Hand-over from the customer visit: camera quadcopter

The customer is a survey and filming operator that flies its own aircraft and pays for every repair. They want a four-rotor aircraft that carries an action camera and packs down to ride in their vans. We would build 1,000 a year. It is a mid-priced working tool: not the cheapest, but spares must not hurt.

What they need:
- 700 mm class, measured diagonally between rotor axes. Their pilots are trained on that size.
- Packed, it goes into a van compartment 1,150 mm long, 350 mm wide and 300 mm high. Loose covers may travel outside the compartment. Packing is done by hand, with one small key at most.
- At most 3.5 kg ready to fly, with camera and battery.
- 12 minutes of hover with the camera alone, from 22.2 V six-cell packs, which their chargers suit. They plan on 355 W in hover. Packs are changed between flights without tools.
- A further 0.4 kg of payload at the camera's place. With it aboard, full thrust must still be 1.5 times the weight in level flight.
- The camera is theirs: about 165 g in its dive case of 70 x 30 x 46 mm, with a lens port 11 mm deep. The case has two 3 mm mounting fingers for an M5 bolt.
- The camera is set by hand anywhere from level to straight down. No landing gear may show in level shots, and at least 35 mm must stay free under the camera on the ground.
- Routine touchdowns at 0.6 m/s on hard ground, without damage. Tell them what a harder one costs.
- Dry weather, strong sun, dusty sites.
- Their own technicians replace a broken arm or motor with hand tools and no soldering.

Processes, materials and suppliers are open.

# The design

**What the brief fixes**

A 700 mm diagonal leaves room for large rotors, but the van bay is only 350 mm wide. My mass budget is 2.8 kg. Adding up the pieces gives nearer 3.0 kg, so I check thrust at 3.03 kg, or 3.43 kg with payload.

There are two load cases:
- **Full thrust:** 20 N upward at each motor.
- **Touchdown at 0.6 m/s:** I assume 10 g, which means 0.6² / 98 = 3.7 mm of give in legs and plates. Each leg then takes 3.43 x 98 / 2 = 168 N.

**Choices that shape the aircraft**

| Question | Chosen | Alternative, and why it loses |
|---|---|---|
| Rotor size | 305 mm | 254 mm raises ideal hover power by 305/254, so 12 minutes becomes 10 |
| Packing | Front arms swing forward, rear arms aft | Fixed arms leave the rear motors 575 mm apart; plug-in arms mean parting 12 motor leads at each packing |
| Front fold | Forward | Folded aft, the front motors would land 26 mm behind centre, inside the frame |
| Arm tube | 30 mm, 0.8 mm wall | A 20 mm tube of that wall bends 1.8 mm at a rear motor instead of 0.5 mm |
| Arm material | Aluminium | Carbon with a 1 mm wall saves about 60 g over four arms, but costs more |
| Camera | Under the nose | Amidships, the skid tips lie ahead of the lens |

**Lift with the camera in front**

The frame, with the camera at its nose, sits well forward, so the centre of gravity lies about 50 mm ahead of the rotors' centre. The rotor rows lie 227 mm either side, so the front pair carries (227 + 50) / 454 = 61%: 9.1 N each. Payload raises that to 10.8 N. I expect 19 N at full throttle, a reserve of 19 / 10.8 = 1.76.

The motors are 2814 outrunners of 470 rpm/V, rated 0.22 N m and 0.32 N m at peak. A loaded front rotor hovers on about 0.32 x 10.8 / 19 = 0.18 N m. They drive directly, so no reducer is needed. Each 4 mm shaft runs in two 4 x 9 x 4 bearings, and a clip under the lower one holds it against thrust.

Ideal hover power is 29.7^1.5 / √(2 x 1.225 x 0.292) = 191 W, so 355 W allows for 54% overall efficiency. A 4 Ah pack holds 88.8 Wh; 80% of it at 355 W lasts 12 minutes.

**Arms that fold and still fly stiff**

Each tube lies between two plates 30 mm apart. An M4 pivot bolt and an M4 lock bolt, 34 mm apart, pass through both plates and the tube. At a rear lock the moment is 20 N x 346 mm = 6.9 N m. Less its bolt holes, the tube has a section modulus of about 430 mm³, so it sees 16 MPa before stress concentration. A moulded insert stops the bolts from crushing the thin wall.

A steel stop lines up the lock holes when an arm opens. Folded, the rear arms lock in a second pair of holes. A disc spring at each pivot holds the front ones by friction, which I estimate at 0.7 N m.

**A frame that can be unscrewed**

Two flat plates and five curved walls need no large frame mould, and each is replaced singly. The bottom plate is 1.9 mm because it takes the legs. The top is 1.52 mm, with windows over the board's plugs.

The legs lean 26° to give a 280 mm track. Skid tips end 42 mm behind the front of the level lens port. The gear has no springs, which keeps it simple but sends the shock into the bottom plate.

**Keeping rotor shake out of the picture**

The camera plate stands on four silicone balls of 1.3 N/mm each. With 0.20 kg on them it rings at √(5200 / 0.20) / 2π = 26 Hz, well below the 83 Hz of a rotor at 5,000 rpm. Its hangers pass through the tray, which catches the plate if a ball tears. Friction in the M5 finger joint holds the tilt.

**Power and leads**

Four motors at 16 A draw 64 A, so the battery joins through a 120 A plug. Parting it isolates every motor. Phase leads run inside the tubes, past the inserts, with a slack loop at each fold. Only the battery's two leads are soldered to the power board; the rest plug in. The battery slides out at the tail once its main plug is parted and two straps opened.

**Pieces and how they are made**

| Pieces | Material | Process and what it asks |
|---|---|---|
| Plates, tray, camera plate, motor seats | Aluminium 6061-T6 | Laser-cut flat; arm holes drilled in a shared jig |
| Arms, legs, skids | Aluminium 6061-T6 | Sawn tube, cross-drilled |
| Walls, pods, tee halves, collars | PA6 | Injection moulded, with draft and thin walls |
| Root inserts, leg sockets | PA6-GF30 | Injection moulded; sockets then bored and threaded |
| Canopy | ASA | Injection moulded with slides at the nose, painted |
| Skid caps, pads | EPDM | Moulded; die-cut |
| Clamp discs, posts, thumb nuts | Aluminium 6061-T6 | Turned from bar |

At 1,000 aircraft a year the repeated plastic pieces earn their moulds, while flat parts need none. The power board is made to our own layout in FR4. Motors, carbon propellers, the other electronics, battery, dampers and standard fasteners are bought.

**Building and mending**

Walls, sockets, stops and tray posts go on the bottom plate, then board and speed controllers, then the top plate. Arms slide in and are bolted. Motors, pods, legs, tray and camera follow; propellers and canopy come last. To change an arm, the technician opens the pod, parts three bullet connectors, draws the leads out and removes two bolts. The spare tube comes with its insert glued in.

**Check against the brief**

| Target | Verdict |
|---|---|
| 700 mm diagonal | Met: 700 mm |
| Van bay | Met: about 1,005 x 300 x 240 mm in 1,150 x 350 x 300 mm, blades along the arms, canopy outside it |
| Packing by hand | Met; a 2.5 mm key holds a lock bolt that spins |
| 3.5 kg | Met: about 3.0 kg, above my own budget |
| 12 minutes, 355 W | To be tested: 12.0 minutes leaves no margin, so a draw above 355 W calls for a larger pack; about 10 minutes with payload |
| 0.4 kg payload, 1.5 thrust reserve | 1.76 calculated; thrust to be tested |
| Camera fit and tilt | Met: 3 mm fingers, M5 bolt, 35° up to straight down |
| No gear in level shots | Met: skid tips 42 mm behind the lens port's front |
| 35 mm under camera | Met: 43 mm at the worst tilt |
| 0.6 m/s touchdown | To be tested; I estimate bending above 0.75 m/s, but must first work out the give behind my 10 g, and a landing on one skid |
| Pack change without tools | Met: one plug and two straps |
| Arm or motor change without soldering | Met, if spare motors are supplied with their connectors on |
| Dry, sunny, dusty sites | To be tested: dust, since the motors are open, with shielded bearings, and strong sun on the PA6 pieces, which need a UV-stabilised grade |
| Mid price | Not costed; aircraft, spares and a bottom-plate repair must be priced before release |

Trade-offs, and points still open:
- A hard landing can cost a bottom plate, the slowest piece to replace.
- The tee clamps clear a hard floor by only 0.2 mm, so they touch once the caps squash. Larger caps are needed.
- A speed controller change means lifting the top plate.
- With the lock out, I estimate that 37 N sideways at a rear motor makes the plate yield at its stop, which must get a doubler.
- The main supply has no fuse, because a blown one would drop the aircraft. A short could start a fire, so I still have to work out a fuse that carries full throttle but opens on a short.
- A very wide lens can catch propeller tips in its upper corners; I have to ask the customer for their widest setting.

design.py (build123d, millimetres) builds the pieces and their assembly, and ends with product, the parts list, where each made piece names the folder of its shop programs. Its other words: bodies: what moves as one, the first standing still; joins: how the copies of a body hold; joints: a tree, each at 0 in the pose drawn; after: joints that move first; holds_by: the pair that keeps a setting, or hand, or load; loose: taken away before the rest moves; stops: copies that meet at the end of a range; cables: drawn only; order: each copy with the way it comes from, and how far; show: about six seconds of the product at work; comes_out: pulls right out; in_place: wound, tied or threaded where it sits; yearly: how many are made in a year; spec: the ratings, loads, sizes and flows of such a product; turn: leaves its place by turning; drives: what moves each axis; tools: tool points with their payload; balances: it walks, flies, swims or balances. Part 1 of 3:

FILE: design.py
"""Folding camera quadcopter, 700 mm class. The nose points to -y, the craft's left is +x."""
import functools
import math
from bisect import bisect
from itertools import accumulate

from build123d import *


# ---- Arms: pivot on the left side, heading from +x, pivot to motor, fold
TUBE_WALL = 0.8
ARM_Z, ARM_D = 187, 30
ARM_BORE = ARM_D - 2 * TUBE_WALL
FRONT_PIVOT, FRONT_HEADING, FRONT_REACH, FRONT_FOLD = (27, -194.5), -8.5, 220.5, -81.5
REAR_PIVOT, REAR_HEADING, REAR_REACH, REAR_FOLD = (86, -95), 58, 380, 32.3
ARM_STUB = 12  # tube behind the pivot
LOCK_PITCH, LOCK_HOLE_D, LOCK_LIFT = 34, 4.2, 41  # pivot bolt to lock bolt; that one is drawn out to fold the arm
LOCK_TURNS, KNOB_AWAY_TURNS = 10, 64  # its knob is off after ten turns, and is then taken away along the same line
INSERT_ENDS, INSERT_W, INSERT_H, INSERT_PLAY, INSERT_HOLE_D, INSERT_LEAD = (-22, 40), 11, 29.6, 0.1, 4.3, 1
INSERT_POCKETS = [(-12, 15), (10, 11), (23.5, 11)]  # middle, length
KEY_W, KEY_L = 5, 3  # a notch in the tube's end clocks the insert
SPACER_D, FOLD_STOP_ALONG = 6, 21  # spacers that the front inserts' tails come to when folded
OPEN_STOP_D, OPEN_STOP_H, OPEN_STOP_ALONG = 8, 4, (19, 19, 20.5, 20.5)  # low steel stops, one an arm, that the tails come to when opened
M3_CLEAR, M3_FIT, M4_CLEAR, M4_FIT = 3.4, 3.2, 4.5, 4.1
DRAFT, LEAST_DRAFT = 1, 0.6
TUBE_GRIP = 0.08  # the beds that clamp a tube are this much smaller than it
PEG_D, PEG_HOLE_D, PEG_H = 3.8, 4.1, 1.5  # a peg in each bed keys its tube
SLOPE, LEAST_SLOPE = (math.tan(math.radians(angle)) for angle in (DRAFT, LEAST_DRAFT))

# ---- Centre frame
PLATE_T, FLOOR_T = 1.52, 1.9
WALL_H = ARM_D  # both plates lie on the tubes
WAVE_WASHER_T, DISC_SPRING, DISC_SPRING_SET = 0.5, (8, 4.2, 0.4, 0.6), 0.45  # the disc spring: outside, inside, thickness, free height; its fitted height
DECK_Z = ARM_Z - ARM_D / 2
BELLY_Z, ROOF_Z = DECK_Z - FLOOR_T, DECK_Z + WALL_H + PLATE_T
TAIL_Y, TAIL_R, TAIL_END = 5, 72, -28
PLATE_CORNERS = [(118, -63, 4), (96, -128, 6), (62, -164, 8), (93, -178, 4), (80, -216, 6)]  # x, y, radius
PLATE_NOSE_Y, WAIST_R = -207, 10
TAIL_HOLE_Y, TAIL_HOLE_D = 12, 25
LEAD_HOLE, LEAD_HOLE_D, MAIN_HOLE = (0, -131), 16, (-44, -6)  # for the gimbal's and the battery's leads
TIE_AT, TIE, TIE_HEAD, TIE_SLOT, MAIN_LEAD_D = (-46, 34), (1, 2.5), (5, 4.7, 3.6), (2, 4), 4.5  # a cable tie takes the pull off the battery's leads
WINDOW, WINDOW_AT, WINDOW_CORNER = (30, 76), (35, -59), 8  # over the board's plugs; they take back some of the aluminium's weight
WALL_R, WALL_T, WALL_BOSS_R, WALL_BOSS_D, PILOT_D, WALL_HALF_ANGLE = 71, 2.7, (67, 68.5), 6.5, 2.3, 34  # bosses: the middle one, the ends
WALL_PANEL = (60, 17, 5, 0.5)  # length, height, corner, depth
PIP_D, PIP_H, PIP_R, PIP_HOLE_D = 1.8, 1.4, 69.3, 2  # two pips place each wall on the bottom plate
TAIL_WALL_STEP, FRONT_WALL_CENTRE, FRONT_WALL_FACING = 80, (30, -92), -63

# ---- Motor pod, with x from the motor's axis toward the frame
POD_ROWS = [(-29, -25.5, 25.5, -18, 19, 2.3, 0), (6, -26.5, 26.5, -21, 23, 2.3, 0), (19, -24.5, 24.5, -21.5, 25, 2.2, 0),
            (36, -19.5, 19.5, -20, 21, 2, 0), (58, -17.8, 17.8, -17.8, 17.8, 2, 0), (87, -17.5, 17.5, -17.5, 17.5, 2, 0)]
POD_NOSE, POD_MOUTH, POD_WALL, POD_GAP, POD_WELL_D = 25, 85, 2.2, 0.4, 37
POD_TUBE_END, POD_RIB_T, POD_STOP_D, POD_PEG_X = 36, 1.6, 24, 60
POD_LUGS = [(x, y) for x in (48, 71) for y in (19, -19)]
POD_LUG_D, POD_LUG_H = 7.5, 6.5
POD_FACET_AT, POD_FACET_R, POD_FACET_SLANT = (18, 23.8), 200, 13  # a shallow scallop in each flank: its middle, its radius seen from above, and how it lies to the arm
POD_BOSS_R, POD_BOSS_D, POD_BOSS_ANGLES = 23, 7, (60, 180, 300)
POD_SCREW_Z, POD_HEAD_D, POD_CLEAR_D, POD_PILOT_D, POD_PILOT_DEPTH = 3, 4.7, 2.5, 1.75, 7
SEAT_D, SEAT_T, SEAT_EAR_W, SEAT_HOLE_D = 36, FLOOR_T, 5.6, 10

# ---- Motor 2814, from its mounting face
MOTOR_D, MOTOR_H = 35, 36
MOTOR_CROSS = (25, 19)  # the standard cross of four M3 holes under a 28-size stator
BASE_D, BASE_T, BASE_TUBE_D, BASE_TUBE_H = 33, 5, 12, 27
SHAFT_D, BEARING_D, BEARING_W, BEARING_Z = 4, 9, 4, (2, 23)  # bearing 684
STATOR_D, STATOR_H, STATOR_Z, TEETH, POLES, AIR_GAP, COIL_H = 28, 14, 11, 12, 14, 0.3, 3
BELL_BORE, BELL_Z, BELL_TOP, SPOKES = 32.4, 8, 31, 5

# ---- Carbon propeller 12 x 4.5 with the standard three-hole hub: radius, leading edge, trailing edge, blade angle, thickness
BLADE_ROWS = [(4, 7.5, -7.5, 0, 3.2), (11, 7.5, -7.5, 0, 3.2), (22, 10, -10, 12, 3.2), (34, 14.5, -14, 21, 3.1), (48, 18.5, -16, 21, 3), (65, 18, -15.5, 16, 2.7),
              (88, 16.5, -13.5, 12, 2.3), (112, 14, -11, 9, 1.9), (133, 11, -9, 8, 1.7), (146, 8.5, -7.5, 7, 1.5), (152.5, 4.5, -5.5, 7, 1.4)]
HUB_D, HUB_T, HUB_SCREW_PITCH = 20, 4, 12
BLADE_EDGE = 0.3
DISC_D, DISC_T, DISC_SINK_D = 20, 3, 6.8
BLADE_ANGLES = (-60, 48, -59, 81)

# ---- Landing gear
SKID_X, SKID_Y, SKID_D, SKID_L = 140, -36, 16, 234
CAP_D, CAP_L, CAP_END, CAP_GRIP = 20, 22, 3, 0.5
SKID_Z = CAP_D / 2
LEG_Y, LEG_LEAN, LEG_D, LEG_START, LEG_L = -80, 26, 20, 9.5, 158
LEG_BORE, SKID_BORE = LEG_D - 2 * TUBE_WALL, SKID_D - 2 * TUBE_WALL
LEG_SPAN = (BELLY_Z - SKID_Z) / math.cos(math.radians(LEG_LEAN))
SOCKET_X = SKID_X - LEG_SPAN * math.sin(math.radians(LEG_LEAN))
TEE_L, TEE_TOP_W, TEE_H, TEE_SHOULDER, TEE_R, TEE_WING_T, TEE_PAD_W, TEE_PAD_T, TEE_GAP = 44, 28, 34, 10, 9.8, 8, 24, 12.2, 0.6
TEE_SCREW, TEE_SEAT_Z = (15.8, 13), 5
TEE_BLEND_R, TEE_CORNER_R = 6, 3
TEE_PEG_Y = 27
TEE_POCKET, TEE_CORE, TEE_CORE_PINS = [(11.2, 17.2), (18, 17.2), (13.4, 30.5), (11.2, 30.5)], ((0, 5.5), (20, 4.6)), [(x, 10.2) for x in (-19, -12, 12, 19)]
SOCKET_FLANGE, SOCKET_CORNER, SOCKET_INBOARD, SOCKET_SCREWS = (42, 46, 3.5), 9, 4, (22, 36)  # the flange lies so far inboard of the leg
SOCKET_RIB_T, SOCKET_RIB_R, SOCKET_RIB_ANGLES = 2.8, 21, (-30, 0, 30)  # inboard, ribs flare from the collar to the flange
SOCKET_D, SOCKET_NECK_D, SOCKET_L, COLLET_CORED_D, COLLET_BORE = 26, 17.5, 44, 19.6, LEG_D - TUBE_GRIP
LEG_PLAY, JAW_L, JAW_RAMP, JAW_LEAD = 0.15, 8, 2, (0.2, 0.6)  # only the jaws' ends grip, behind them the leg slides; their lead-in: across, along
COLLET_PROFILE = [(COLLET_BORE / 2 + JAW_LEAD[0], 0), (COLLET_BORE / 2, JAW_LEAD[1]), (COLLET_BORE / 2, JAW_L), ((LEG_D + LEG_PLAY) / 2, JAW_L + JAW_RAMP)]  # radius, depth from the mouth
SOCKET_FLOOR = LEG_START + LEG_L - LEG_SPAN
CROSS_BOLT_DOWN, CROSS_BOLT_FACE, CROSS_SINK_D = 7, 13.2, 8.2  # from the leg's end, from its axis, countersink
COLLET_THREAD_D, COLLET_PITCH, COLLET_THREAD, COLLAR_THREAD, COLLAR_TAP_D = 25, 1.5, (24, 36), (27.5, 37.5), 23.5  # M25 x 1.5
COLLET_TIP_D, COLLET_SLIT, JAW_CONE_START, JAW_CONE_ANGLE = 21.8, (1.8, 18), 40.5, 11
COLLAR_D, COLLAR_TIP_D, COLLAR_START, COLLAR_L, COLLAR_FLUTES = 32, 28, 25, 22, 6

# ---- Battery tray
TRAY_POSTS = [(0, -196), (48, -112), (-48, -112), (31, 60), (-31, 60)]
POST_D, POST_H, POST_STUD_L, POST_TAP_L = 8, 45, 10, 9
TRAY_Z = BELLY_Z - POST_H - PLATE_T
BATTERY, BATTERY_Y, BATTERY_CORNER = (49, 155, 38), 2, 3  # 6S 4000 mAh
TRAY_WAIST = BATTERY[0] / 2
TRAY_CORNERS = [(38, 82, 5), (38, 48, 5), (TRAY_WAIST, 42, 5), (TRAY_WAIST, -101, 6), (56, -104, 6), (56, -120, 6), (TRAY_WAIST, -123, 4), (TRAY_WAIST, -134, 4), (38, -138, 4), (38, -190, 6), (10, -204, 6)]
THUMB_NUT_D, THUMB_NUT_T, THUMB_NECK_D, THUMB_NUT_H, THUMB_SCALLOP_D, THUMB_SCALLOP_R, LOBES = 16, 5, 8, 10, 5, 9, 6
BATTERY_PAD = (*BATTERY[:2], 1)  # the straps press the pack onto this rubber, so that it can't slide or chafe
BATTERY_Z = TRAY_Z + PLATE_T + BATTERY_PAD[2]
STRAP_W, STRAP_T, STRAP_Y = 20, 1.2, (-39, 22)

# ---- Camera
DAMPERS = [(x, y) for x in (28, -28) for y in (-184, -146)]
DAMPER_H, DAMPER_D, DAMPER_WALL, DAMPER_HOLE_D, DAMPER_FOOT_D, DAMPER_LIP = 13, 12, 0.9, 6, 8.6, 1.5  # thin-walled balls of 1.3 N/mm: the camera rings at 26 Hz, the rotors hover at over 80
CAMERA_PLATE, CAMERA_PLATE_Y, POST_ROOM_D = (70, 52), -165, 16  # it stands on the balls, above the tray
HANGER_L, HANGER_ROOM_D = 20, 13  # the mount hangs on two spacers through the tray, which catches the plate if a ball tears
CAMERA_PLATE_Z = TRAY_Z + PLATE_T + DAMPER_H
MOUNT_Z = CAMERA_PLATE_Z - HANGER_L
TILT_Y, TILT_Z, TILT_RANGE = -166, 107, (-35, 90)
FINGER_T, FINGER_PITCH, FINGER_R, MOUNT_SCREW_X = 3, 6, 7.5, 14  # action-camera fingers, M5 bolt
CASE, CASE_CENTRE, CASE_WALL, CASE_DOOR = (70, 30, 46), (0, -6, -34), 3, 0.8
LENS_PORT, LENS_AT = (38, 11, 35), (-17, -37)

# ---- Electronics
BOARD, BOARD_CORNER, BOARD_Y, BOARD_HOLES, STANDOFF_H = (66, 72, 1.6), 3, -58, 45, 8
BOARD_Z = DECK_Z + STANDOFF_H
BOARD_TOP = BOARD_Z + BOARD[2]
MAIN_PADS = [(-11, 29), (-20, 31)]  # on the board: plus, minus
XT30, XT30_PLUG_L, XT30_AT, XT30_PITCH, XT30_PEGS = (10, 10.2, 5.2), 9, (20, 8), 5, (5, 11)  # XT30PW socket, from its pins; the XT30U plug in it; its pegs' setback and pitch
GH, GH_PITCH, XH, XH_PITCH = (4.5, 4.25, 7.3), 1.25, (7.4, 5.75, 9.8), 2.5  # mated JST plugs; a GH is this much longer than its row of pins
LOGIC_AT, LOGIC_PINS, LAMP_AT, AUX_AT = (24, 31), 6, (-24, -31), (24, -31)  # their sockets on the board
ESC, ESC_AT = (24, 42, 10), [(-24, -131), (24, -131), (26, 29), (-26, 29)]
XT60, XT60_PITCH, EC5, EC5_PITCH = (8, 16, 12), 7.2, (20, 10, 36), 10
BULLET_D, BULLET_L, BULLET_X, BULLET_PITCH = 5, 22, 55, 5.5  # in the arm's end, from the motor's axis
CONTROLLER, CONTROLLER_AT = (32, 46, 18), (0, -50)
RECEIVER, RECEIVER_AT = (24, 40, 10), (-42, -124)
PUCK_D, PUCK_H, PUCK_AT = 46, 11, (0, -178)
MAST_H, MAST_D, MAST_FOOT_D = 25, 4, 28  # it lifts the compass off the bolts and the motors' leads, as high as the canopy allows
TAPE_T, PAD_CORNER = 2, 2

# ---- Canopy: each rib has its y, its lean toward the nose about (y, CANOPY_BASE), and its (x, height) from the crown to the edge
CANOPY_WALL, CANOPY_BASE, RIM_Z = 1.5, 190, 205
CANOPY_RIBS = [
    (87, 0, [(0, 11), (4, 11), (7, 11), (9, 11), (11, 11), (13, 11), (15, 11), (17, 10), (19, 10), (21, 9), (22, 8), (23, 6)]),
    (82, 0, [(0, 19), (6, 19), (11, 19), (14, 19), (17, 18), (22, 18), (26, 17), (29, 16), (32, 15), (35, 13), (37, 10), (38, 6)]),
    (69, 0, [(0, 28), (8, 28), (16, 27), (21, 27), (26, 26), (34, 24), (40, 23), (45, 21), (50, 19), (54, 16), (56, 11), (57, 6)]),
    (48, 0, [(0, 35), (10, 35), (19, 33), (26, 32), (33, 30), (43, 27), (50, 25), (56, 23), (62, 21), (67, 18), (70, 12), (71, 6)]),
    (20, 0, [(0, 41), (11, 41), (21, 39), (28, 37), (36, 35), (47, 31), (54, 28), (60, 25), (67, 22), (73, 19), (75, 12), (76, 6)]),
    (-10, 0, [(0, 47), (12, 47), (22, 45), (29, 42), (37, 39), (48, 34), (54, 30), (60, 27), (66, 23), (71, 19), (72, 12), (73, 6)]),
    (-29, 0, [(0, 50), (12, 50), (22, 48), (29, 45), (37, 42), (48, 37), (55, 32), (61, 28), (67, 24), (72, 20), (73, 12), (74, 6)]),
    (-46, 0, [(0, 53), (12, 53), (23, 51), (29, 48), (38, 45), (51, 38), (60, 31), (70, 26), (84, 22), (94, 20), (97, 12), (98, 6)]),
    (-62, 0, [(0, 55), (12, 55), (23, 53), (29, 50), (38, 47), (53, 40), (63, 31), (76, 26), (102, 22), (120, 20), (124, 12), (125, 6)]),
    (-75, 0, [(0, 57), (10, 57), (19, 55), (26, 53), (37, 50), (54, 41), (64, 31), (76, 26), (102, 22), (120, 20), (124, 12), (125, 6)]),
    (-96, 0, [(0, 60), (8, 60), (16, 58), (21, 55), (36, 52), (54, 43), (64, 31), (74, 26), (93, 23), (106, 21), (109, 12), (110, 6)]),
    (-116, 0, [(0, 64), (11, 64), (21, 60), (26, 54), (37, 53), (55, 44), (64, 30), (72, 26), (86, 25), (97, 23), (99, 13), (100, 6)]),
    (-142, 0, [(0, 65), (12, 65), (24, 60), (29, 53), (38, 52), (55, 44), (64, 28), (70, 26), (84, 27), (92, 25), (94, 15), (95, 6)]),
    (-168, 0, [(0, 63), (12, 63), (24, 58), (29, 51), (38, 50), (55, 42), (64, 26), (70, 25), (85, 28), (93, 27), (97, 17), (98, 6)]),
    (-190, 0, [(0, 60), (12, 60), (24, 55), (29, 48), (38, 47), (55, 40), (64, 26), (70, 25), (85, 29), (93, 28), (98, 18), (99, 6)]),
    (-190, 25, [(0, 62), (12, 62), (24, 57), (29, 50), (38, 49), (55, 42), (64, 29), (70, 28), (85, 32), (93, 31), (98, 20), (99, 6)]),
    (-190, 50, [(0, 69), (12, 69), (24, 63), (29, 56), (38, 55), (55, 48), (64, 37), (70, 37), (85, 42), (93, 41), (98, 27), (99, 6)]),
    (-190, 75, [(0, 74), (12, 74), (24, 68), (29, 60), (38, 59), (55, 52), (64, 43), (70, 43), (85, 55), (93, 53), (98, 32), (99, 6)]),
    (-190, 100, [(0, 71), (12, 71), (24, 65), (29, 58), (38, 57), (55, 51), (64, 43), (70, 43), (85, 54), (93, 52), (98, 31), (99, 6)]),
    (-190, 125, [(0, 60), (12, 60), (24, 56), (29, 51), (38, 50), (55, 46), (64, 40), (70, 40), (85, 46), (93, 44), (98, 27), (99, 6)]),
    (-190, 150, [(0, 48), (12, 48), (24, 46), (29, 43), (38, 43), (55, 40), (64, 37), (70, 37), (85, 39), (93, 37), (98, 23), (99, 6)]),
    (-190, 170, [(0, 42), (12, 42), (24, 41), (29, 39), (38, 39), (55, 37), (64, 35), (70, 35), (85, 36), (93, 34), (98, 21), (99, 6)]),
]
CANOPY_NOTCH = [(-112, RIM_Z), (-146, 209), (-151, RIM_Z)]  # y, z
CANOPY_ARCH = [(-181, 208), (-208, 209), (-222, 201), (-224.5, 188), (-215.5, 176.1), (-208, 168)]  # y, z; its lower end bears under the arm and keeps the nose down
CANOPY_POST_Y, GROMMET_Z, CANOPY_POST_TOP = 40, 225, 236
CANOPY_PAD, CANOPY_PAD_AT = (8, 14.3, 8), (86, -186)  # rubber, on edge in the ridge over each front arm; squeezed by 1.1, it draws the hook onto the tube
CANOPY_TIP_Z, CANOPY_TIP, CANOPY_RISE, CANOPY_OFF = 206, 4, 40, 200  # its tail is tipped off the post, then it is drawn forward at this slope
GROMMET_HOLE_D, GROMMET_BORE, GROMMET_PANEL, GROMMET_D, GROMMET_LIP = 6, 4, 1.5, 9, 1.5
POST_SHOULDER, POST_HEAD = GROMMET_Z - GROMMET_PANEL - GROMMET_LIP - ROOF_Z, GROMMET_Z + GROMMET_LIP - ROOF_Z
CANOPY_POST = [(4.5, 0), (4.5, 3), (3, 5), (3, POST_SHOULDER), (GROMMET_BORE / 2, POST_SHOULDER), (GROMMET_BORE / 2, POST_HEAD),
               (2.2, POST_HEAD + 0.2), (2.2, POST_HEAD + 1.5), (1.2, CANOPY_POST_TOP - ROOF_Z)]  # radius, height

UP = (Align.CENTER, Align.CENTER, Align.MIN)
DOWN = (Align.CENTER, Align.CENTER, Align.MAX)


# ================================================================ Places
def polar(r, angle, centre=(0, 0)):
    return centre[0] + r * math.cos(math.radians(angle)), centre[1] + r * math.sin(math.radians(angle))


def arm_at(side, pivot, heading):
    return Location((side * pivot[0], pivot[1], ARM_Z), (0, 0, heading if side > 0 else 180 - heading))


def xy(place):
    return place.position.X, place.position.Y


FLIP = Rot(180, 0, 0)
CORNERS = ("front right", "front left", "rear left", "rear right")
SIDES, SPINS = (-1, 1, 1, -1), (1, -1, 1, -1)
ARMS = [arm_at(s, FRONT_PIVOT, FRONT_HEADING) for s in SIDES[:2]] + [arm_at(s, REAR_PIVOT, REAR_HEADING) for s in SIDES[2:]]
FOLDS = [s * fold for s, fold in zip(SIDES, (FRONT_FOLD, FRONT_FOLD, REAR_FOLD, REAR_FOLD))]
LOCKS = [arm * Pos(LOCK_PITCH, 0, 0) for arm in ARMS]
FOLDED_LOCKS = [arm * Rot(0, 0, fold) * Pos(LOCK_PITCH, 0, 0) for arm, fold in zip(ARMS[2:], FOLDS[2:])]
ARM_HOLES = [(M4_FIT, [xy(arm) for arm in ARMS]), (LOCK_HOLE_D, [xy(lock) for lock in LOCKS + FOLDED_LOCKS])]  # in both plates
PODS = [arm * Pos(reach, 0, 0) * Rot(0, 0, 180) for arm, reach in zip(ARMS, (FRONT_REACH, FRONT_REACH, REAR_REACH, REAR_REACH))]
MOTORS = [pod * Pos(0, 0, SEAT_T / 2) for pod in PODS]
ROTORS = [Location(motor.position, (0, 0, angle)) for motor, angle in zip(MOTORS, BLADE_ANGLES)]
WALLS = [Location((0, TAIL_Y, DECK_Z), (0, 0, 90 + k * TAIL_WALL_STEP)) for k in (-1, 0, 1)] + [
    Location((s * FRONT_WALL_CENTRE[0], FRONT_WALL_CENTRE[1], DECK_Z), (0, 0, -90 + s * (90 + FRONT_WALL_FACING))) for s in (1, -1)]
WALL_BOSSES = [polar(WALL_BOSS_R[abs(k)], k * WALL_HALF_ANGLE) for k in (-1, 0, 1)]
WALL_SCREWS = [xy(wall * Pos(*boss)) for wall in WALLS for boss in WALL_BOSSES]
WALL_PIPS = [polar(PIP_R, k * WALL_HALF_ANGLE / 2) for k in (-1, 1)]
FOLD_STOPS = [(s * (FRONT_PIVOT[0] + (INSERT_W + SPACER_D) / 2), FRONT_PIVOT[1] + FOLD_STOP_ALONG) for s in SIDES[:2]]
OPEN_STOP_ASIDE = (INSERT_W + OPEN_STOP_D) / 2 - SLOPE * (ARM_D / 2 - OPEN_STOP_H)
OPEN_STOPS = [xy(arm * Pos(-along, math.copysign(OPEN_STOP_ASIDE, fold), 0)) for arm, along, fold in zip(ARMS, OPEN_STOP_ALONG, FOLDS)]
STOP_HOLES = (M4_FIT, OPEN_STOPS)  # in the bottom plate
POD_BOSSES = [polar(POD_BOSS_R, angle) for angle in POD_BOSS_ANGLES]
MOTOR_SCREWS = [polar(MOTOR_CROSS[k % 2] / 2, 45 + 90 * k) for k in range(4)]
HUB_SCREWS = [(s * HUB_SCREW_PITCH / 2, 0) for s in (1, -1)]
LEGS = [Location((s * SKID_X, LEG_Y, SKID_Z), (0, 0, 90 - 90 * s)) * Rot(0, -LEG_LEAN, 0) for s in (1, -1)]
TEES = [leg * Rot(0, 0, turn) * Rot(90, 0, 0) for leg in LEGS for turn in (90, -90)]
SKIDS = [leg * Pos(0, s * (SKID_Y - LEG_Y), 0) * Rot(90 * s, 0, 0) for leg, s in zip(LEGS, (1, -1))]
LEG_HOLES = [(TEE_PEG_Y - LEG_START, PEG_HOLE_D, Vector(1, 0, 0)), (LEG_L - CROSS_BOLT_DOWN, M3_CLEAR, Vector(0, 1, 0))]  # height, diameter, direction
CROSS_BOLT = Pos(0, 0, SOCKET_FLOOR - CROSS_BOLT_DOWN) * Rot(-90, 0, 0)  # fore and aft in the socket; z points to the bolt's head
FLANGE_SCREWS = [(a * SOCKET_SCREWS[0] / 2, b * SOCKET_SCREWS[1] / 2) for a in (1, -1) for b in (1, -1)]
LEG_SCREWS = [(s * SOCKET_X + x, LEG_Y + y) for s in (1, -1) for x, y in FLANGE_SCREWS]
BOARD_SCREWS = [(a * BOARD_HOLES / 2, b * BOARD_HOLES / 2) for a in (1, -1) for b in (1, -1)]
ESC_SOCKETS = [Location((s * XT30_AT[0], math.copysign(XT30_AT[1], y), 0), (0, 0, 90 - 90 * s)) for s, (_, y) in zip(SIDES, ESC_AT)]  # on the board; x points out of the mouth
ON_BOARD = Pos(0, BOARD_Y, BOARD_TOP)
STANDOFFS = [(x, BOARD_Y + y) for x, y in BOARD_SCREWS]
MOUNT_SCREWS = [(s * MOUNT_SCREW_X, TILT_Y) for s in (1, -1)]
TILT = Pos(0, TILT_Y, TILT_Z)
FLANGE_PLANE = Plane((0, 0, 0), x_dir=(math.cos(math.radians(LEG_LEAN)), 0, -math.sin(math.radians(LEG_LEAN))), z_dir=(math.sin(math.radians(LEG_LEAN)), 0, math.cos(math.radians(LEG_LEAN))))
BATTERY_PLUG = Plane((-121, 12, 112), x_dir=(0.8, -0.6, -0.3), z_dir=(0, -0.45, 0.9)).location
BALANCE_PLUG = Location((42, 70, 136))
GIMBAL_PLUG = Location((-73, -113, 151))
LAMP_PLUG = Location((-101, -120, 182))


# ================================================================ Lofted bodies
def section(x, y0, y1, z0, z1, n, mid, slope):
    """The outline across X at x: y0 to y1 wide at height mid, z0 to z1 high; n is how full it is. Both halves lean in by slope."""
    y, half, edges = (y0 + y1) / 2, (y1 - y0) / 2, []
    for high in (z1 - mid, z0 - mid):
        lean = min(slope * abs(high), 0.6 * half)
        turns = [k * math.pi / 400 for k in range(401)]
        rise = [abs(math.sin(t)) ** (2 / n) if 0 < k < 400 else 0 for k, t in enumerate(turns)]
        fine = [Vector(x, y + (half - lean * r) * math.copysign(abs(math.cos(t)) ** (2 / n), math.cos(t)), mid + high * r) for t, r in zip(turns, rise)]
        run = [0, *accumulate((b - a).length for a, b in zip(fine, fine[1:]))]
        spots = [(bisect(run, s := run[-1] * k / 12) - 1, s) for k in range(1, 12)]
        points = [fine[0], *(fine[i] + (fine[i + 1] - fine[i]) * ((s - run[i]) / (run[i + 1] - run[i])) for i, s in spots), fine[-1]]
        ways = [Vector(0, -lean, way * high).normalized() * (run[-1] / 12) for way in (1, -1)]
        edges.append(Edge.make_spline(points, ways, parameters=list(range(13)), scale=False))
    return Wire(edges)


def even(rows, count=30):
    """Rows at even steps, on curves that pass through the given ones and never overshoot them."""
    steps = [math.hypot(b[0] - a[0], max(abs(v - u) for u, v in zip(a[1:5], b[1:5]))) for a, b in zip(rows, rows[1:])]
    rates = [[(v - u) / h for u, v in zip(a, b)] for a, b, h in zip(rows, rows[1:], steps)]
    slopes = [rates[0], *([2 * p * q / (p + q) if p * q > 0 else 0 for p, q in zip(a, b)] for a, b in zip(rates, rates[1:])), rates[-1]]
    out = []
    for i in range(count):
        s, k = i * sum(steps) / (count - 1), 0
        while k < len(steps) - 1 and s > steps[k]:
            s, k = s - steps[k], k + 1
        t, h = s / steps[k], steps[k]
        out.append([(1 + 2 * t) * (1 - t) ** 2 * a + t * (1 - t) ** 2 * h * p + t * t * (3 - 2 * t) * b + t * t * (t - 1) * h * q for a, b, p, q in zip(rows[k], rows[k + 1], slopes[k], slopes[k + 1])])
    return out


@functools.cache
def pod_body(inset=0.0):
    """The pod's skin, domed at the nose; with inset, the room inside it, which ends where the sleeve grips the tube."""
    rows = [(x, y0 + inset, y1 - inset, z0 + inset, z1 - inset, n, mid) for x, y0, y1, z0, z1, n, mid in (POD_ROWS[:-1] if inset == POD_WALL else POD_ROWS)]
    x, *sizes, n, mid = rows[0]
    dome = [(x + inset + (POD_NOSE - inset) * (1 - math.sqrt(1 - f * f)), *(v * f for v in sizes), n, mid) for f in (0.12, 0.2, 0.3, 0.4, 0.5, 0.6, 0.7, 0.8, 0.87, 0.93, 0.97, 0.99, 1)]
    return Solid.make_loft([section(*row, 2 * SLOPE) for row in even(dome + rows[1:])])


def faired(points):
    """Twice as many points, on the fair curve that these control."""
    out = [points[0]]
    for a, b, c in zip(points, points[1:], points[2:]):
        out += [(a + b) / 2, (a + b * 6 + c) / 8]
    return [*out, (points[-2] + points[-1]) / 2, points[-1]]


@functools.cache
def canopy_body(inset=0.0):
    """The canopy's skin as one solid, lofted through its ribs; with inset, the room inside it."""
    ribs = []
    for y, lean, half in CANOPY_RIBS:
        up = Vector(0, -math.sin(math.radians(lean)), math.cos(math.radians(lean)))
        ribs.append(faired([Vector(x, y, CANOPY_BASE) + up * h for x, h in [*((-x, h) for x, h in half[:0:-1]), *half]]))
    net, wires = list(zip(*(faired(list(line)) for line in zip(*ribs)))), []
    for i, rib in enumerate(net):
        square = (rib[len(rib) // 2] - rib[0]).cross(rib[-1] - rib[0]) * -1
        points = []
        for k, point in enumerate(rib):
            across = rib[min(k + 1, len(rib) - 1)] - rib[max(k - 1, 0)]
            along = net[i + 1][k] - net[i - 1][k] if 0 < i < len(net) - 1 else square
            points.append(point + across.cross(along).normalized() * inset)
        wires.append(Wire([Edge.make_spline(points, parameters=list(range(len(points)))), Edge.make_line(points[-1], points[0])]))
    return Solid.make_loft(wires)


@functools.cache
def canopy_opening():
    """All that lies under the canopy's edge, seen from the side."""
    chin = Vector(*CANOPY_ARCH[-1])
    with BuildPart() as opening:
        with BuildSketch(Plane.YZ):
            with BuildLine():
                Polyline(chin, chin + (-120, -150), (200, chin.Y - 150), (200, RIM_Z), *CANOPY_NOTCH)
                Spline(CANOPY_NOTCH[-1], *CANOPY_ARCH)
            make_face()
        extrude(amount=200, both=True)
    return opening.part


def turned(*profile):
    """A closed (radius, z) profile revolved about z."""
    with BuildPart(mode=Mode.PRIVATE) as body:
        with BuildSketch(Plane.XZ):
            Polygon(*profile, align=None)
        revolve(axis=Axis.Z)
    return body.part


def taper(d, z0, z1, slope=SLOPE):
    """A round boss or core pin: d across at z0, and narrower by its draft at z1."""
    return turned((0, z0), (d / 2, z0), (d / 2 - slope * abs(z1 - z0), z1), (0, z1))


def waisted(d, z0, z1):
    """A hole that two drafted pins form, d across where they meet."""
    mouth = d / 2 + LEAST_SLOPE * abs(z1 - z0) / 2
    return turned((0, z0), (mouth, z0), (d / 2, (z0 + z1) / 2), (mouth, z1), (0, z1))


def peg(tube_d, side=1):
    """Stands in from the bed of a tube whose axis crosses z."""
    return taper(PEG_D, side * (tube_d / 2 + 0.3), side * (tube_d / 2 - PEG_H))


def both_sides(corners):
    return [*corners, *((-x, y, r) for x, y, r in corners[::-1])]


def round_corners(sketch, corners):
    for x, y, r in corners:
        fillet(sketch.vertices().sort_by_distance((x, y, 0))[0], r)


# ================================================================ Centre frame
@functools.cache
def plate_outline():
    waist = polar(TAIL_R, TAIL_END, (0, TAIL_Y))
    corners = [(*waist, WAIST_R), *PLATE_CORNERS]
    with BuildSketch(mode=Mode.PRIVATE) as outline:
        with BuildLine():
            Polyline(*(c[:2] for c in corners), (0, PLATE_NOSE_Y), *((-x, y) for x, y, _ in corners[::-1]))
            ThreePointArc((-waist[0], waist[1]), (0, TAIL_Y + TAIL_R), waist)
        make_face()
        round_corners(outline, [*both_sides(corners), (0, PLATE_NOSE_Y, 3 * WAIST_R)])
    return outline.sketch


def frame_plate(thickness, holes):
    """Both plates share their outline, the tail hole, the wall screws, and the arms' pivot and lock holes."""
    with BuildPart(mode=Mode.PRIVATE) as plate:
        extrude(plate_outline(), thickness, dir=(0, 0, 1))
        for d, places in [(TAIL_HOLE_D, [(0, TAIL_HOLE_Y)]), (M3_CLEAR, WALL_SCREWS + FOLD_STOPS), *ARM_HOLES, *holes]:
            with Locations(*places):
                Hole(d / 2)
    return plate.part


def make_top_plate():
    with BuildPart() as plate:
        add(frame_plate(PLATE_T, [(M3_CLEAR, [(0, CANOPY_POST_Y)])]))
        with BuildSketch():
            with Locations(*((s * WINDOW_AT[0], WINDOW_AT[1]) for s in (1, -1))):
                RectangleRounded(*WINDOW, WINDOW_CORNER)
        extrude(amount=PLATE_T, mode=Mode.SUBTRACT)
    return plate.part


def make_bottom_plate():
    with BuildPart() as plate:
        add(frame_plate(FLOOR_T, [(M3_CLEAR, [*LEG_SCREWS, *TRAY_POSTS, *STANDOFFS]), STOP_HOLES, (LEAD_HOLE_D, [LEAD_HOLE]), (TAIL_HOLE_D, [MAIN_HOLE]),
                                  (PIP_HOLE_D, [xy(wall * Pos(*pip)) for wall in WALLS for pip in WALL_PIPS])]))
        with BuildSketch():
            with Locations(TIE_AT):
                with GridLocations(2 * MAIN_LEAD_D + TIE_SLOT[0], 0, 2, 1):
                    RectangleRounded(*TIE_SLOT, 0.5)
        extrude(amount=FLOOR_T, mode=Mode.SUBTRACT)
    return plate.part


def make_wall():
    lean = LEAST_SLOPE * WALL_H
    length, height, corner, depth = WALL_PANEL
    with BuildPart() as wall:
        with BuildSketch(Plane.XZ.rotated((0, 0, -WALL_HALF_ANGLE))):
            Polygon((WALL_R - WALL_T, 0), (WALL_R, 0), (WALL_R - lean, WALL_H), (WALL_R - WALL_T + lean, WALL_H), align=None)
        revolve(axis=Axis.Z, revolution_arc=2 * WALL_HALF_ANGLE)
        with BuildPart(mode=Mode.SUBTRACT):  # sunk panel
            with BuildSketch(Plane.YZ):
                with Locations((0, WALL_H / 2)):
                    RectangleRounded(length, height, corner)
            extrude(amount=2 * WALL_R)
            add(taper(2 * (WALL_R - depth), 0, WALL_H, LEAST_SLOPE), mode=Mode.SUBTRACT)
        with Locations(*WALL_BOSSES):
            add(taper(WALL_BOSS_D, 0, WALL_H, LEAST_SLOPE))
            add(waisted(PILOT_D - lean, 0, WALL_H), mode=Mode.SUBTRACT)
        with Locations(*WALL_PIPS):
            add(turned((0, 0), (PIP_D / 2, 0), (PIP_D / 2 - 0.02, 0.4 - PIP_H), (PIP_D / 2 - 0.3, -PIP_H), (0, -PIP_H)))
    return wall.part


def tube(d, bore, start, end):
    with BuildPart(mode=Mode.PRIVATE) as part:
        with BuildSketch(Plane.XY.offset(start)):
            Circle(d / 2)
            Circle(bore / 2, mode=Mode.SUBTRACT)
        extrude(amount=end - start)
    return part.part


# ================================================================ Arms and pods
def arm_tube(reach):
    with BuildPart(mode=Mode.PRIVATE) as arm:
        with BuildSketch(Plane.YZ.offset(-ARM_STUB)):
            Circle(ARM_D / 2)
            Circle(ARM_BORE / 2, mode=Mode.SUBTRACT)
        extrude(amount=ARM_STUB + reach - POD_TUBE_END)
        with Locations((0, 0), (LOCK_PITCH, 0)):
            Hole(M4_FIT / 2)
        with Locations((reach - POD_PEG_X, 0)):
            Hole(PEG_HOLE_D / 2)
        with BuildSketch():
            with Locations((-ARM_STUB, 0)):
                SlotOverall(2 * KEY_L, KEY_W)
        extrude(amount=ARM_D, mode=Mode.SUBTRACT)
    return arm.part


def make_front_arm():
    return arm_tube(FRONT_REACH)


def make_rear_arm():
    return arm_tube(REAR_REACH)


def make_root_insert():
    """It keeps the bolts from crushing the tube. Its tail shoulders on the tube's end, with a key in the notch.
    Tube and insert are fitted key down, so that the tail meets the open stop with its solid side."""
    (start, end), r = INSERT_ENDS, (ARM_BORE - INSERT_PLAY) / 2
    with BuildPart() as insert:
        with BuildSketch():
            with Locations(((start + end) / 2, 0)):
                RectangleRounded(end - start, INSERT_W, 1)
        extrude(amount=INSERT_H / 2, both=True, taper=DRAFT)
        with BuildSketch():  # round to the bore, from the shoulder to a lead-in
            Polygon((-ARM_STUB, r), (end - 2 * INSERT_LEAD, r), (end + 2 * INSERT_LEAD, r - 2 * INSERT_LEAD), (end + 2 * INSERT_LEAD, ARM_D), (-ARM_STUB, ARM_D), align=None)
        revolve(axis=Axis.X, mode=Mode.SUBTRACT)
        with BuildSketch(Plane.XY.offset(INSERT_H / 2)):
            with Locations((-ARM_STUB, 0)):
                SlotOverall(2 * KEY_L - 4 * INSERT_PLAY, KEY_W - INSERT_PLAY)
        extrude(amount=-2)
        with BuildSketch(Plane.XY.offset(-INSERT_H / 2)):
            for x, length in INSERT_POCKETS:
                with Locations((x, 0)):
                    RectangleRounded(length, INSERT_W - 5, 1.5)
        extrude(amount=INSERT_H - 3.5, taper=LEAST_DRAFT, mode=Mode.SUBTRACT)
        with Locations((0, 0), (LOCK_PITCH, 0)):
            add(waisted(INSERT_HOLE_D, -INSERT_H / 2, INSERT_H / 2), mode=Mode.SUBTRACT)
    return insert.part


def pod_half(side):
    """side 1 is the top, -1 the bottom. The halves stand POD_GAP apart, so that their screws squeeze the tube."""
    rim, seat, far = side * POD_GAP / 2, side * SEAT_T / 2, side * 30
    with BuildPart(mode=Mode.PRIVATE) as inside:  # bosses that clamp the motor seat, and the tube's saddle and stop
        with BuildSketch(Plane.XY.offset(seat)):
            for angle in POD_BOSS_ANGLES:
                with Locations(polar(POD_BOSS_R + 4, angle)):
                    SlotCenterToCenter(8, POD_BOSS_D, rotation=angle)
        extrude(amount=far, taper=DRAFT / -2)
        with BuildSketch(Plane.XY.offset(-side)):
            with Locations((POD_TUBE_END, 0)):
                Rectangle(2 * POD_RIB_T, 60)
        extrude(amount=far, taper=DRAFT / -2)
    with BuildPart(mode=Mode.PRIVATE) as pod:
        add(pod_body())
        with Locations(*((x, s * y) for x, y in [polar(POD_FACET_R, 90 - POD_FACET_SLANT, POD_FACET_AT)] for s in (1, -1))):
            add(taper(2 * POD_FACET_R, -side, far, -3 * SLOPE), mode=Mode.SUBTRACT)
        with Locations(*POD_LUGS):
            add(taper(POD_LUG_D, -side, side * POD_LUG_H))
        split(bisect_by=Plane((0, 0, rim), z_dir=(0, 0, side)))
        split(bisect_by=Plane((POD_MOUTH, 0, 0), z_dir=(-1, 0, -side * SLOPE)))
        add(pod_body(POD_WALL) - inside.part, mode=Mode.SUBTRACT)
        for d, start in ((ARM_D - TUBE_GRIP, POD_TUBE_END), (POD_STOP_D, POD_TUBE_END - 5)):
            with Locations(Plane.YZ.offset(start)):
                Cylinder(d / 2, POD_MOUTH, align=UP, mode=Mode.SUBTRACT)
        add(taper(POD_WELL_D + 1, far, 0), mode=Mode.SUBTRACT)
        with Locations((POD_PEG_X, 0)):
            add(peg(ARM_D, side))
        with Locations(*POD_LUGS, *POD_BOSSES):
            if side > 0:
                Hole(POD_CLEAR_D / 2)
                add(taper(POD_HEAD_D + 0.4, far, POD_SCREW_Z, LEAST_SLOPE), mode=Mode.SUBTRACT)
            else:
                Hole(POD_PILOT_D / 2)
                add(taper(POD_HEAD_D + 0.4, far, -POD_PILOT_DEPTH, LEAST_SLOPE), mode=Mode.SUBTRACT)
    return pod.part


def make_pod_top():
    return pod_half(1)


def make_pod_bottom():
    return pod_half(-1)


def make_motor_seat():
    with BuildPart() as seat:
        with BuildSketch() as outline:
            Circle(SEAT_D / 2)
            with PolarLocations(POD_BOSS_R / 2, len(POD_BOSS_ANGLES), POD_BOSS_ANGLES[0]):
                SlotCenterToCenter(POD_BOSS_R, SEAT_EAR_W)
            fillet(outline.vertices().filter_by(lambda v: abs(Vector(v).length - SEAT_D / 2) < 0.01 and abs(v.Y) > 1), 2)
        extrude(amount=SEAT_T)
        Hole(SEAT_HOLE_D / 2)
        for d, places in ((M3_CLEAR, MOTOR_SCREWS), (POD_CLEAR_D, POD_BOSSES)):
            with Locations(*places):
                Hole(d / 2)
    return seat.part


# ================================================================ Motor (bought)
def make_motor_base():
    with BuildPart() as base:
        Cylinder(BASE_D / 2, BASE_T, align=UP)
        Cylinder(BASE_TUBE_D / 2, BASE_TUBE_H, align=UP)
        Hole(3.5)
        Cylinder(BEARING_D / 2, BEARING_Z[0] + BEARING_W, align=UP, mode=Mode.SUBTRACT)
        with Locations((0, 0, BEARING_Z[1])):
            Cylinder(BEARING_D / 2, BEARING_W, align=UP, mode=Mode.SUBTRACT)
        with Locations(*MOTOR_SCREWS):
            Hole(1.5)
        with PolarLocations(11.5, 3, 90, 270):
            Hole(3)
    return base.part


def make_motor_stator():
    with BuildPart() as stator:
        with BuildSketch(Plane.XY.offset(STATOR_Z)):
            Circle(STATOR_D / 2)
            Circle(STATOR_D / 2 - 1, mode=Mode.SUBTRACT)
            with PolarLocations(STATOR_D / 2, TEETH, 180 / TEETH):
                Rectangle(4, 1.6, mode=Mode.SUBTRACT)
            with PolarLocations(10, TEETH):
                Rectangle(7, 2)
            Circle(7.5)
            Circle(BASE_TUBE_D / 2, mode=Mode.SUBTRACT)
        extrude(amount=STATOR_H)
    return stator.part


def make_motor_windings():
    with BuildPart() as windings:
        with BuildSketch(Plane.YZ.offset(8.2), mode=Mode.PRIVATE) as turns:
            with Locations((0, STATOR_Z + STATOR_H / 2)):
                SlotOverall(STATOR_H + 2 * COIL_H, 4.2, rotation=90)
                Rectangle(2, STATOR_H, mode=Mode.SUBTRACT)
        coil = extrude(Plane.YZ.offset(8.2) * turns.sketch_local, 4.5, mode=Mode.PRIVATE)
        with PolarLocations(0, TEETH):
            add(coil)
        add(tube(21, 18, STATOR_Z - COIL_H - 1, STATOR_Z - COIL_H + 1))
    return windings.part


def make_motor_bell():
    return tube(MOTOR_D, BELL_BORE, BELL_Z, BELL_TOP)


def make_motor_magnets():
    with BuildPart() as magnets:
        add(tube(BELL_BORE, STATOR_D + 2 * AIR_GAP, STATOR_Z, STATOR_Z + STATOR_H))
        with PolarLocations(STATOR_D / 2, POLES):
            Box(3.6, 1.2, 2 * MOTOR_H, mode=Mode.SUBTRACT)
    return magnets.part


def make_motor_cap():
    r, shaft, inner = MOTOR_D / 2, SHAFT_D / 2, BELL_BORE / 2
    with BuildPart() as cap:
        add(turned((shaft, BASE_TUBE_H), (2.8, BASE_TUBE_H), (2.8, 29.5), (8.5, 29.5), (8.5, 33), (inner - 1, BELL_TOP - 1), (inner, BELL_TOP - 1),
                   (inner, BELL_TOP), (r, BELL_TOP), (r, BELL_TOP + 0.8), (HUB_D / 2, MOTOR_H - 0.5), (HUB_D / 2, MOTOR_H), (shaft, MOTOR_H)))
        with BuildSketch(Plane.XY.offset(BELL_TOP - 2)):
            Circle(inner - 0.3)
            Circle(HUB_D / 2 + 0.3, mode=Mode.SUBTRACT)
            with PolarLocations(r, SPOKES):
                Trapezoid(9, r, 80, rotation=90, mode=Mode.SUBTRACT)
        extrude(amount=10, mode=Mode.SUBTRACT)
        with Locations(*HUB_SCREWS):
            Hole(1.5)
    return cap.part


def make_motor_shaft():
    r, top, clip = SHAFT_D / 2, MOTOR_H + HUB_T + DISC_T, BEARING_Z[0] - 0.6
    with BuildPart() as shaft:  # with its retaining clip under the lower bearing
        add(turned((0, 0.5), (r, 0.5), (r, clip), (2.8, clip), (2.8, BEARING_Z[0]), (r, BEARING_Z[0]), (r, top - 0.4), (r - 0.4, top), (0, top)))
    return shaft.part


def make_bearing_inner():
    return tube(5.6, SHAFT_D, 0, BEARING_W)


def make_bearing_outer():
    return tube(BEARING_D, 5.7, 0, BEARING_W)


# ================================================================ Propellers (bought)
def blade_section(r, lead, trail, angle, thick, hand):
    """An aerofoil about its chord line; hand 1 turns anticlockwise seen from above."""
    rise = math.tan(math.radians(angle))
    full = min(max((r - HUB_D / 2) / 25, 0), 1)

    def skin(share):
        points = []
        for f, root, foil in ((0, 0, 0), (0.06, 0.7, 0.5), (0.16, 0.95, 0.85), (0.32, 1, 1), (0.55, 1, 0.85), (0.8, 0.95, 0.45), (0.93, 0.7, 0.17), (1, 0, 0)):
            y = lead + (trail - lead) * f
            points.append(Vector(r, hand * y, y * rise + math.copysign(BLADE_EDGE / 2, share) + share * (thick - BLADE_EDGE) * (root + (foil - root) * full)))
        return points

    top, under = skin(0.5 + 0.4 * full), skin(-0.5 + 0.4 * full)
    steps = [0, 0.8, 1.8, 3.3, 5.5, 7.9, 9.2, 10]
    return Wire([Edge.make_spline(top, parameters=steps), Edge.make_line(top[-1], under[-1]), Edge.make_spline(under, parameters=steps), Edge.make_line(under[0], top[0])])


def propeller(hand):
    blade = Solid.make_loft([blade_section(*row, hand) for row in even(BLADE_ROWS, 40)])
    with BuildPart(mode=Mode.PRIVATE) as prop:
        Cylinder(HUB_D / 2, HUB_T)
        with PolarLocations(0, 2):
            add(blade)
        Hole(SHAFT_D / 2 + 0.01)
        with Locations(*HUB_SCREWS):
            Hole(M3_FIT / 2)
    return prop.part


def make_propeller_ccw():
    return propeller(1)


def make_propeller_cw():
    return propeller(-1)


def make_clamp_disc():
    with BuildPart() as disc:
        Cylinder(DISC_D / 2, DISC_T, align=UP)
        chamfer(disc.edges().sort_by(Axis.Z)[-1], 0.3)
        Hole(M4_FIT / 2)
        with Locations(*((x, y, DISC_T) for x, y in HUB_SCREWS)):
            CounterSinkHole(M3_FIT / 2, DISC_SINK_D / 2, counter_sink_angle=90)
    return disc.part


# ================================================================ Landing gear
def make_leg():
    with BuildPart() as leg:
        add(tube(LEG_D, LEG_BORE, 0, LEG_L))
        for z, d, across in LEG_HOLES:
            with Locations(Plane((0, 0, z), z_dir=across)):
                Hole(d / 2)
    return leg.part


def make_skid():
    with BuildPart() as skid:
        add(tube(SKID_D, SKID_BORE, -SKID_L / 2, SKID_L / 2))
        with Locations(Plane.YZ * Pos(0, SKID_Y - LEG_Y)):
            Hole(PEG_HOLE_D / 2)
    return skid.part


def make_skid_cap():
    """The tube's end lies on z = 0."""
    r, bore, mouth = CAP_D / 2, (SKID_D - CAP_GRIP) / 2, CAP_END - CAP_L
    with BuildPart() as cap:
        add(turned((0, 0), (bore, 0), (bore, mouth + 0.6), (bore + 0.5, mouth), (r - 0.5, mouth), (r, 0), (r, CAP_END), (0, CAP_END)))
        fillet(cap.edges().filter_by(GeomType.CIRCLE).sort_by(Axis.Z)[-1], 2.5)
    return cap.part

def make_tee_half():
    """x runs along the skid, y up the leg, z out of the split. Two like halves make a clamp."""
    x, y = TEE_SCREW
    with BuildPart() as tee:
        with BuildSketch() as outline:
            Polygon((-TEE_L / 2, -TEE_R - 2), (TEE_L / 2, -TEE_R - 2), (TEE_L / 2, TEE_SHOULDER), (TEE_TOP_W / 2, TEE_H), (-TEE_TOP_W / 2, TEE_H), (-TEE_L / 2, TEE_SHOULDER), align=None)
            fillet(outline.vertices().group_by(Axis.Y)[-1], TEE_CORNER_R)
        extrude(amount=TEE_PAD_T, taper=DRAFT)
        with BuildPart(mode=Mode.INTERSECT):
            Cylinder(TEE_R, 2 * TEE_L, rotation=(0, 90, 0))
            with BuildSketch(Plane.XZ.offset(-TEE_H - 1)) as pad:  # the pad over the leg runs out into the wings
                Polygon((0, 0), (TEE_L, 0), (TEE_L, TEE_WING_T), (TEE_PAD_W / 2 + 1, TEE_WING_T), (TEE_PAD_W / 2 - 5, TEE_PAD_T), (0, TEE_PAD_T), align=None)
                mirror(about=Plane.YZ)
                fillet(pad.vertices().filter_by(lambda v: 1 < abs(v.X) < TEE_L), TEE_BLEND_R)
            extrude(amount=TEE_H + 1)
        split(bisect_by=Plane((0, 0, TEE_R + 0.1), z_dir=(0, 0.35, -1)))
        split(bisect_by=Plane.XY.offset(TEE_GAP / 2))
        Cylinder((SKID_D - TUBE_GRIP) / 2, 2 * TEE_L, rotation=(0, 90, 0), mode=Mode.SUBTRACT)
        with BuildPart(mode=Mode.SUBTRACT):  # the leg's bed and stop
            Cylinder((LEG_D - TUBE_GRIP) / 2, 4 * TEE_H, rotation=(90, 0, 0))
            split(bisect_by=Plane((0, LEG_START, LEG_D / 2), z_dir=(0, 1, -SLOPE)))
        with BuildSketch() as pockets:  # cored wings
            Polygon(*TEE_POCKET, align=None)
            fillet(pockets.vertices(), 0.8)
            mirror(about=Plane.YZ)
        extrude(amount=TEE_WING_T - 2, taper=DRAFT, mode=Mode.SUBTRACT)
        with Locations((0, -TEE_R - 3)):  # notch under the skid
            add(taper(13, TEE_PAD_T, 0), mode=Mode.SUBTRACT)
        with Locations((x, y, TEE_SEAT_Z)):  # one screw passes here and bites into the other half
            Hole(M3_FIT / 2)
            Cylinder(3, TEE_PAD_T, align=UP, mode=Mode.SUBTRACT)
        with Locations((-x, y, TEE_SEAT_Z + 1)):
            Hole(PILOT_D / 2)
            Cylinder(3, TEE_PAD_T, align=UP, mode=Mode.SUBTRACT)
        with BuildPart(mode=Mode.SUBTRACT):  # cored behind the leg's stop
            with BuildSketch():
                with Locations(TEE_CORE[0]):
                    Rectangle(*TEE_CORE[1])
            extrude(amount=TEE_PAD_T, taper=DRAFT)
            Cylinder(LEG_D / 2 - 0.5, 2 * TEE_H, rotation=(90, 0, 0), mode=Mode.INTERSECT)
            with Locations(*TEE_CORE_PINS):
                add(taper(2.4, 0, TEE_SEAT_Z - 0.5))
        add([peg(SKID_D), Pos(0, TEE_PEG_Y) * peg(LEG_D)])
    return tee.part


def cone_r(depth):
    """The cone on which collar and jaws meet."""
    return COLLET_TIP_D / 2 + (SOCKET_L - depth) * math.tan(math.radians(JAW_CONE_ANGLE))


def socket_moulding():
    """z runs up the leg; the origin lies in the flange's face. The slit end is a collet that the collar closes."""
    length, width, thick = SOCKET_FLANGE
    start, end = COLLET_THREAD
    face = FLANGE_PLANE.shift_origin(FLANGE_PLANE.x_dir * -SOCKET_INBOARD)
    with BuildPart(mode=Mode.PRIVATE) as socket:
        add(turned((0, 10), (SOCKET_D / 2 + 0.6, 10), (SOCKET_D / 2, -start), (COLLET_THREAD_D / 2 + 0.2, -end + 1), (cone_r(JAW_CONE_START) + 0.06, -end),
                   (cone_r(JAW_CONE_START), -JAW_CONE_START), (COLLET_TIP_D / 2, -SOCKET_L), (0, -SOCKET_L)))
        with BuildSketch(Plane.XY.offset(-1)):  # gussets
            Rectangle(2.6, width - 2)
        with BuildSketch(Plane.XY.offset(SOCKET_FLOOR - 2)):
            Rectangle(1.8, SOCKET_D - 2)
        loft()
        for angle in SOCKET_RIB_ANGLES:
            top = SOCKET_RIB_R * math.cos(math.radians(angle)) * math.tan(math.radians(LEG_LEAN)) - thick / 2
            for z, reach, wide in ((top, SOCKET_RIB_R, SOCKET_RIB_T), (1 - start, SOCKET_D / 2 - 0.5, SOCKET_RIB_T - 0.8)):
                with BuildSketch(Plane.XY.offset(z).rotated((0, 0, angle))):
                    Rectangle(reach, wide, align=(Align.MAX, Align.CENTER))
            loft()
        with BuildSketch(face):
            RectangleRounded(length, width, SOCKET_CORNER)
        with BuildSketch(Plane(face.origin - (0, 0, thick / math.cos(math.radians(LEG_LEAN))), face.x_dir, face.z_dir)):
            RectangleRounded(length - 0.3, width - 0.3, SOCKET_CORNER - 0.15)
        loft()
        split(bisect_by=FLANGE_PLANE, keep=Keep.BOTTOM)
        add(taper(SOCKET_NECK_D + 0.6, 10, SOCKET_FLOOR), mode=Mode.SUBTRACT)
        add(taper(COLLET_CORED_D, -SOCKET_L, SOCKET_FLOOR, LEAST_SLOPE), mode=Mode.SUBTRACT)
        with BuildSketch(Plane.XY.offset(-SOCKET_L)):
            for angle in (45, 135):
                Rectangle(2 * SOCKET_D, COLLET_SLIT[0], rotation=angle)
        extrude(amount=COLLET_SLIT[1], taper=LEAST_DRAFT, mode=Mode.SUBTRACT)
    return socket.part


def make_leg_socket():
    with BuildPart() as socket:
        add(socket_moulding())
        add(turned((0, -SOCKET_L), *((r, depth - SOCKET_L) for r, depth in COLLET_PROFILE), (COLLET_PROFILE[-1][0], SOCKET_FLOOR), (0, SOCKET_FLOOR)), mode=Mode.SUBTRACT)
        add(tube(2 * COLLET_THREAD_D, COLLET_THREAD_D, -SOCKET_L, -COLLET_THREAD[0]), mode=Mode.SUBTRACT)
        with Locations(CROSS_BOLT * Pos(0, 0, CROSS_BOLT_FACE)):
            CounterSinkHole(M3_FIT / 2, CROSS_SINK_D / 2, 2 * SOCKET_D, 90)
        with Locations(FLANGE_PLANE):
            with Locations(*FLANGE_SCREWS):
                Cylinder(M3_CLEAR / 2, 3 * SOCKET_FLANGE[2], mode=Mode.SUBTRACT)
    return socket.part


def collar_moulding():
    """Drawn where it sits on the socket. Its cone presses the collet's jaws onto the leg."""
    (start, end), tip, mouth = COLLAR_THREAD, -COLLAR_START - COLLAR_L, COLLET_THREAD_D / 2 + 0.5
    with BuildPart(mode=Mode.PRIVATE) as collar:
        add(turned((mouth, -COLLAR_START), (COLLAR_D / 2, -COLLAR_START), (COLLAR_D / 2 - 0.3, -end), (COLLAR_TIP_D / 2, tip), (LEG_D / 2 + 0.2, tip), (LEG_D / 2 + 0.2, -SOCKET_L - 1),
                   (cone_r(SOCKET_L + 1), -SOCKET_L - 1), (cone_r(JAW_CONE_START), -JAW_CONE_START), (COLLAR_TAP_D / 2, -start), (mouth, -start)))
        with PolarLocations(COLLAR_D / 2 + 2, COLLAR_FLUTES):
            add(taper(7, tip, -COLLAR_START - 3), mode=Mode.SUBTRACT)
    return collar.part


def make_collar():
    with BuildPart() as collar:
        add(collar_moulding())
        for d, depth in ((COLLET_THREAD_D, COLLAR_THREAD[1]), (COLLAR_TAP_D, COLLAR_THREAD[1] + 1.6 * COLLET_PITCH)):
            Cylinder(d / 2, depth, align=DOWN, mode=Mode.SUBTRACT)
    return collar.part


# ================================================================ Tray and camera mount
def make_tray():
    with BuildPart() as tray:
        with BuildSketch() as outline:
            Polygon(*(c[:2] for c in both_sides(TRAY_CORNERS)[::-1]), align=None)
            round_corners(outline, both_sides(TRAY_CORNERS))
        extrude(amount=PLATE_T)
        for d, places in ((M4_CLEAR, TRAY_POSTS), (DAMPER_HOLE_D, DAMPERS), (HANGER_ROOM_D, MOUNT_SCREWS)):
            with Locations(*places):
                Hole(d / 2)
    return tray.part


def make_tray_post():
    """Tapped M3 at the top, with an M4 stud below z = 0."""
    r, tip = POST_D / 2, -POST_STUD_L
    with BuildPart() as post:
        add(turned((0, tip), (1.5, tip), (2, tip + 0.5), (2, -1.5), (1.5, -1.5), (1.5, 0), (r, 0), (r, POST_H - 0.3), (r - 0.3, POST_H), (0, POST_H)))
        add(tapped_m3(POST_H, -1), mode=Mode.SUBTRACT)
    return post.part


def tapped_m3(z, way):
    """A blind M3 hole with its tap drill's run-out and point."""
    return turned((0, z), (1.5, z), (1.5, z + way * POST_TAP_L), (1.25, z + way * POST_TAP_L), (1.25, z + way * (POST_TAP_L + 2)), (0, z + way * (POST_TAP_L + 2.75)))


def make_thumb_nut():
    """Its neck bears on z = 0."""
    r, neck, head = THUMB_NUT_D / 2, THUMB_NECK_D / 2, THUMB_NUT_T - THUMB_NUT_H
    with BuildPart() as nut:
        add(turned((2, 0), (neck, 0), (neck, head), (r, head), (r, 0.8 - THUMB_NUT_H), (r - 0.8, -THUMB_NUT_H), (2, -THUMB_NUT_H)))
        with PolarLocations(THUMB_SCALLOP_R, LOBES):
            Hole(THUMB_SCALLOP_D / 2)
    return nut.part


def make_camera_plate():
    with BuildPart() as plate:
        with BuildSketch():
            with Locations((0, CAMERA_PLATE_Y)):
                RectangleRounded(*CAMERA_PLATE, 7)
        extrude(amount=PLATE_T)
        for d, places in ((DAMPER_HOLE_D, DAMPERS), (M3_CLEAR, MOUNT_SCREWS), (POST_ROOM_D, TRAY_POSTS[:1])):
            with Locations(*places):
                Hole(d / 2)
    return plate.part


def make_damper():
    """A hollow ball that stands on z = 0; a lipped neck at each end snaps into a plate."""
    r, neck, foot, bore, middle = DAMPER_D / 2, DAMPER_HOLE_D / 2, DAMPER_FOOT_D / 2, DAMPER_HOLE_D / 2 - DAMPER_WALL, DAMPER_H / 2
    tip = -PLATE_T - DAMPER_LIP
    with BuildPart() as damper:
        with BuildSketch(Plane.XZ):
            with BuildLine():
                Polyline((bore, 1), (bore, tip), (neck, tip), (foot, -PLATE_T - 0.5), (foot, -PLATE_T), (neck, -PLATE_T), (neck, 0), (foot, 0), (foot, 1), (neck + 0.5, 1.4))
                TangentArc((r, middle), (neck + 0.5, 1.4), tangent=(0, -1))
                Line((r, middle), (r - DAMPER_WALL, middle))
                TangentArc((r - DAMPER_WALL, middle), (bore, 1), tangent=(0, -1))
            make_face()
        revolve(axis=Axis.Z)
        mirror(about=Plane.XY.offset(middle))
    return damper.part
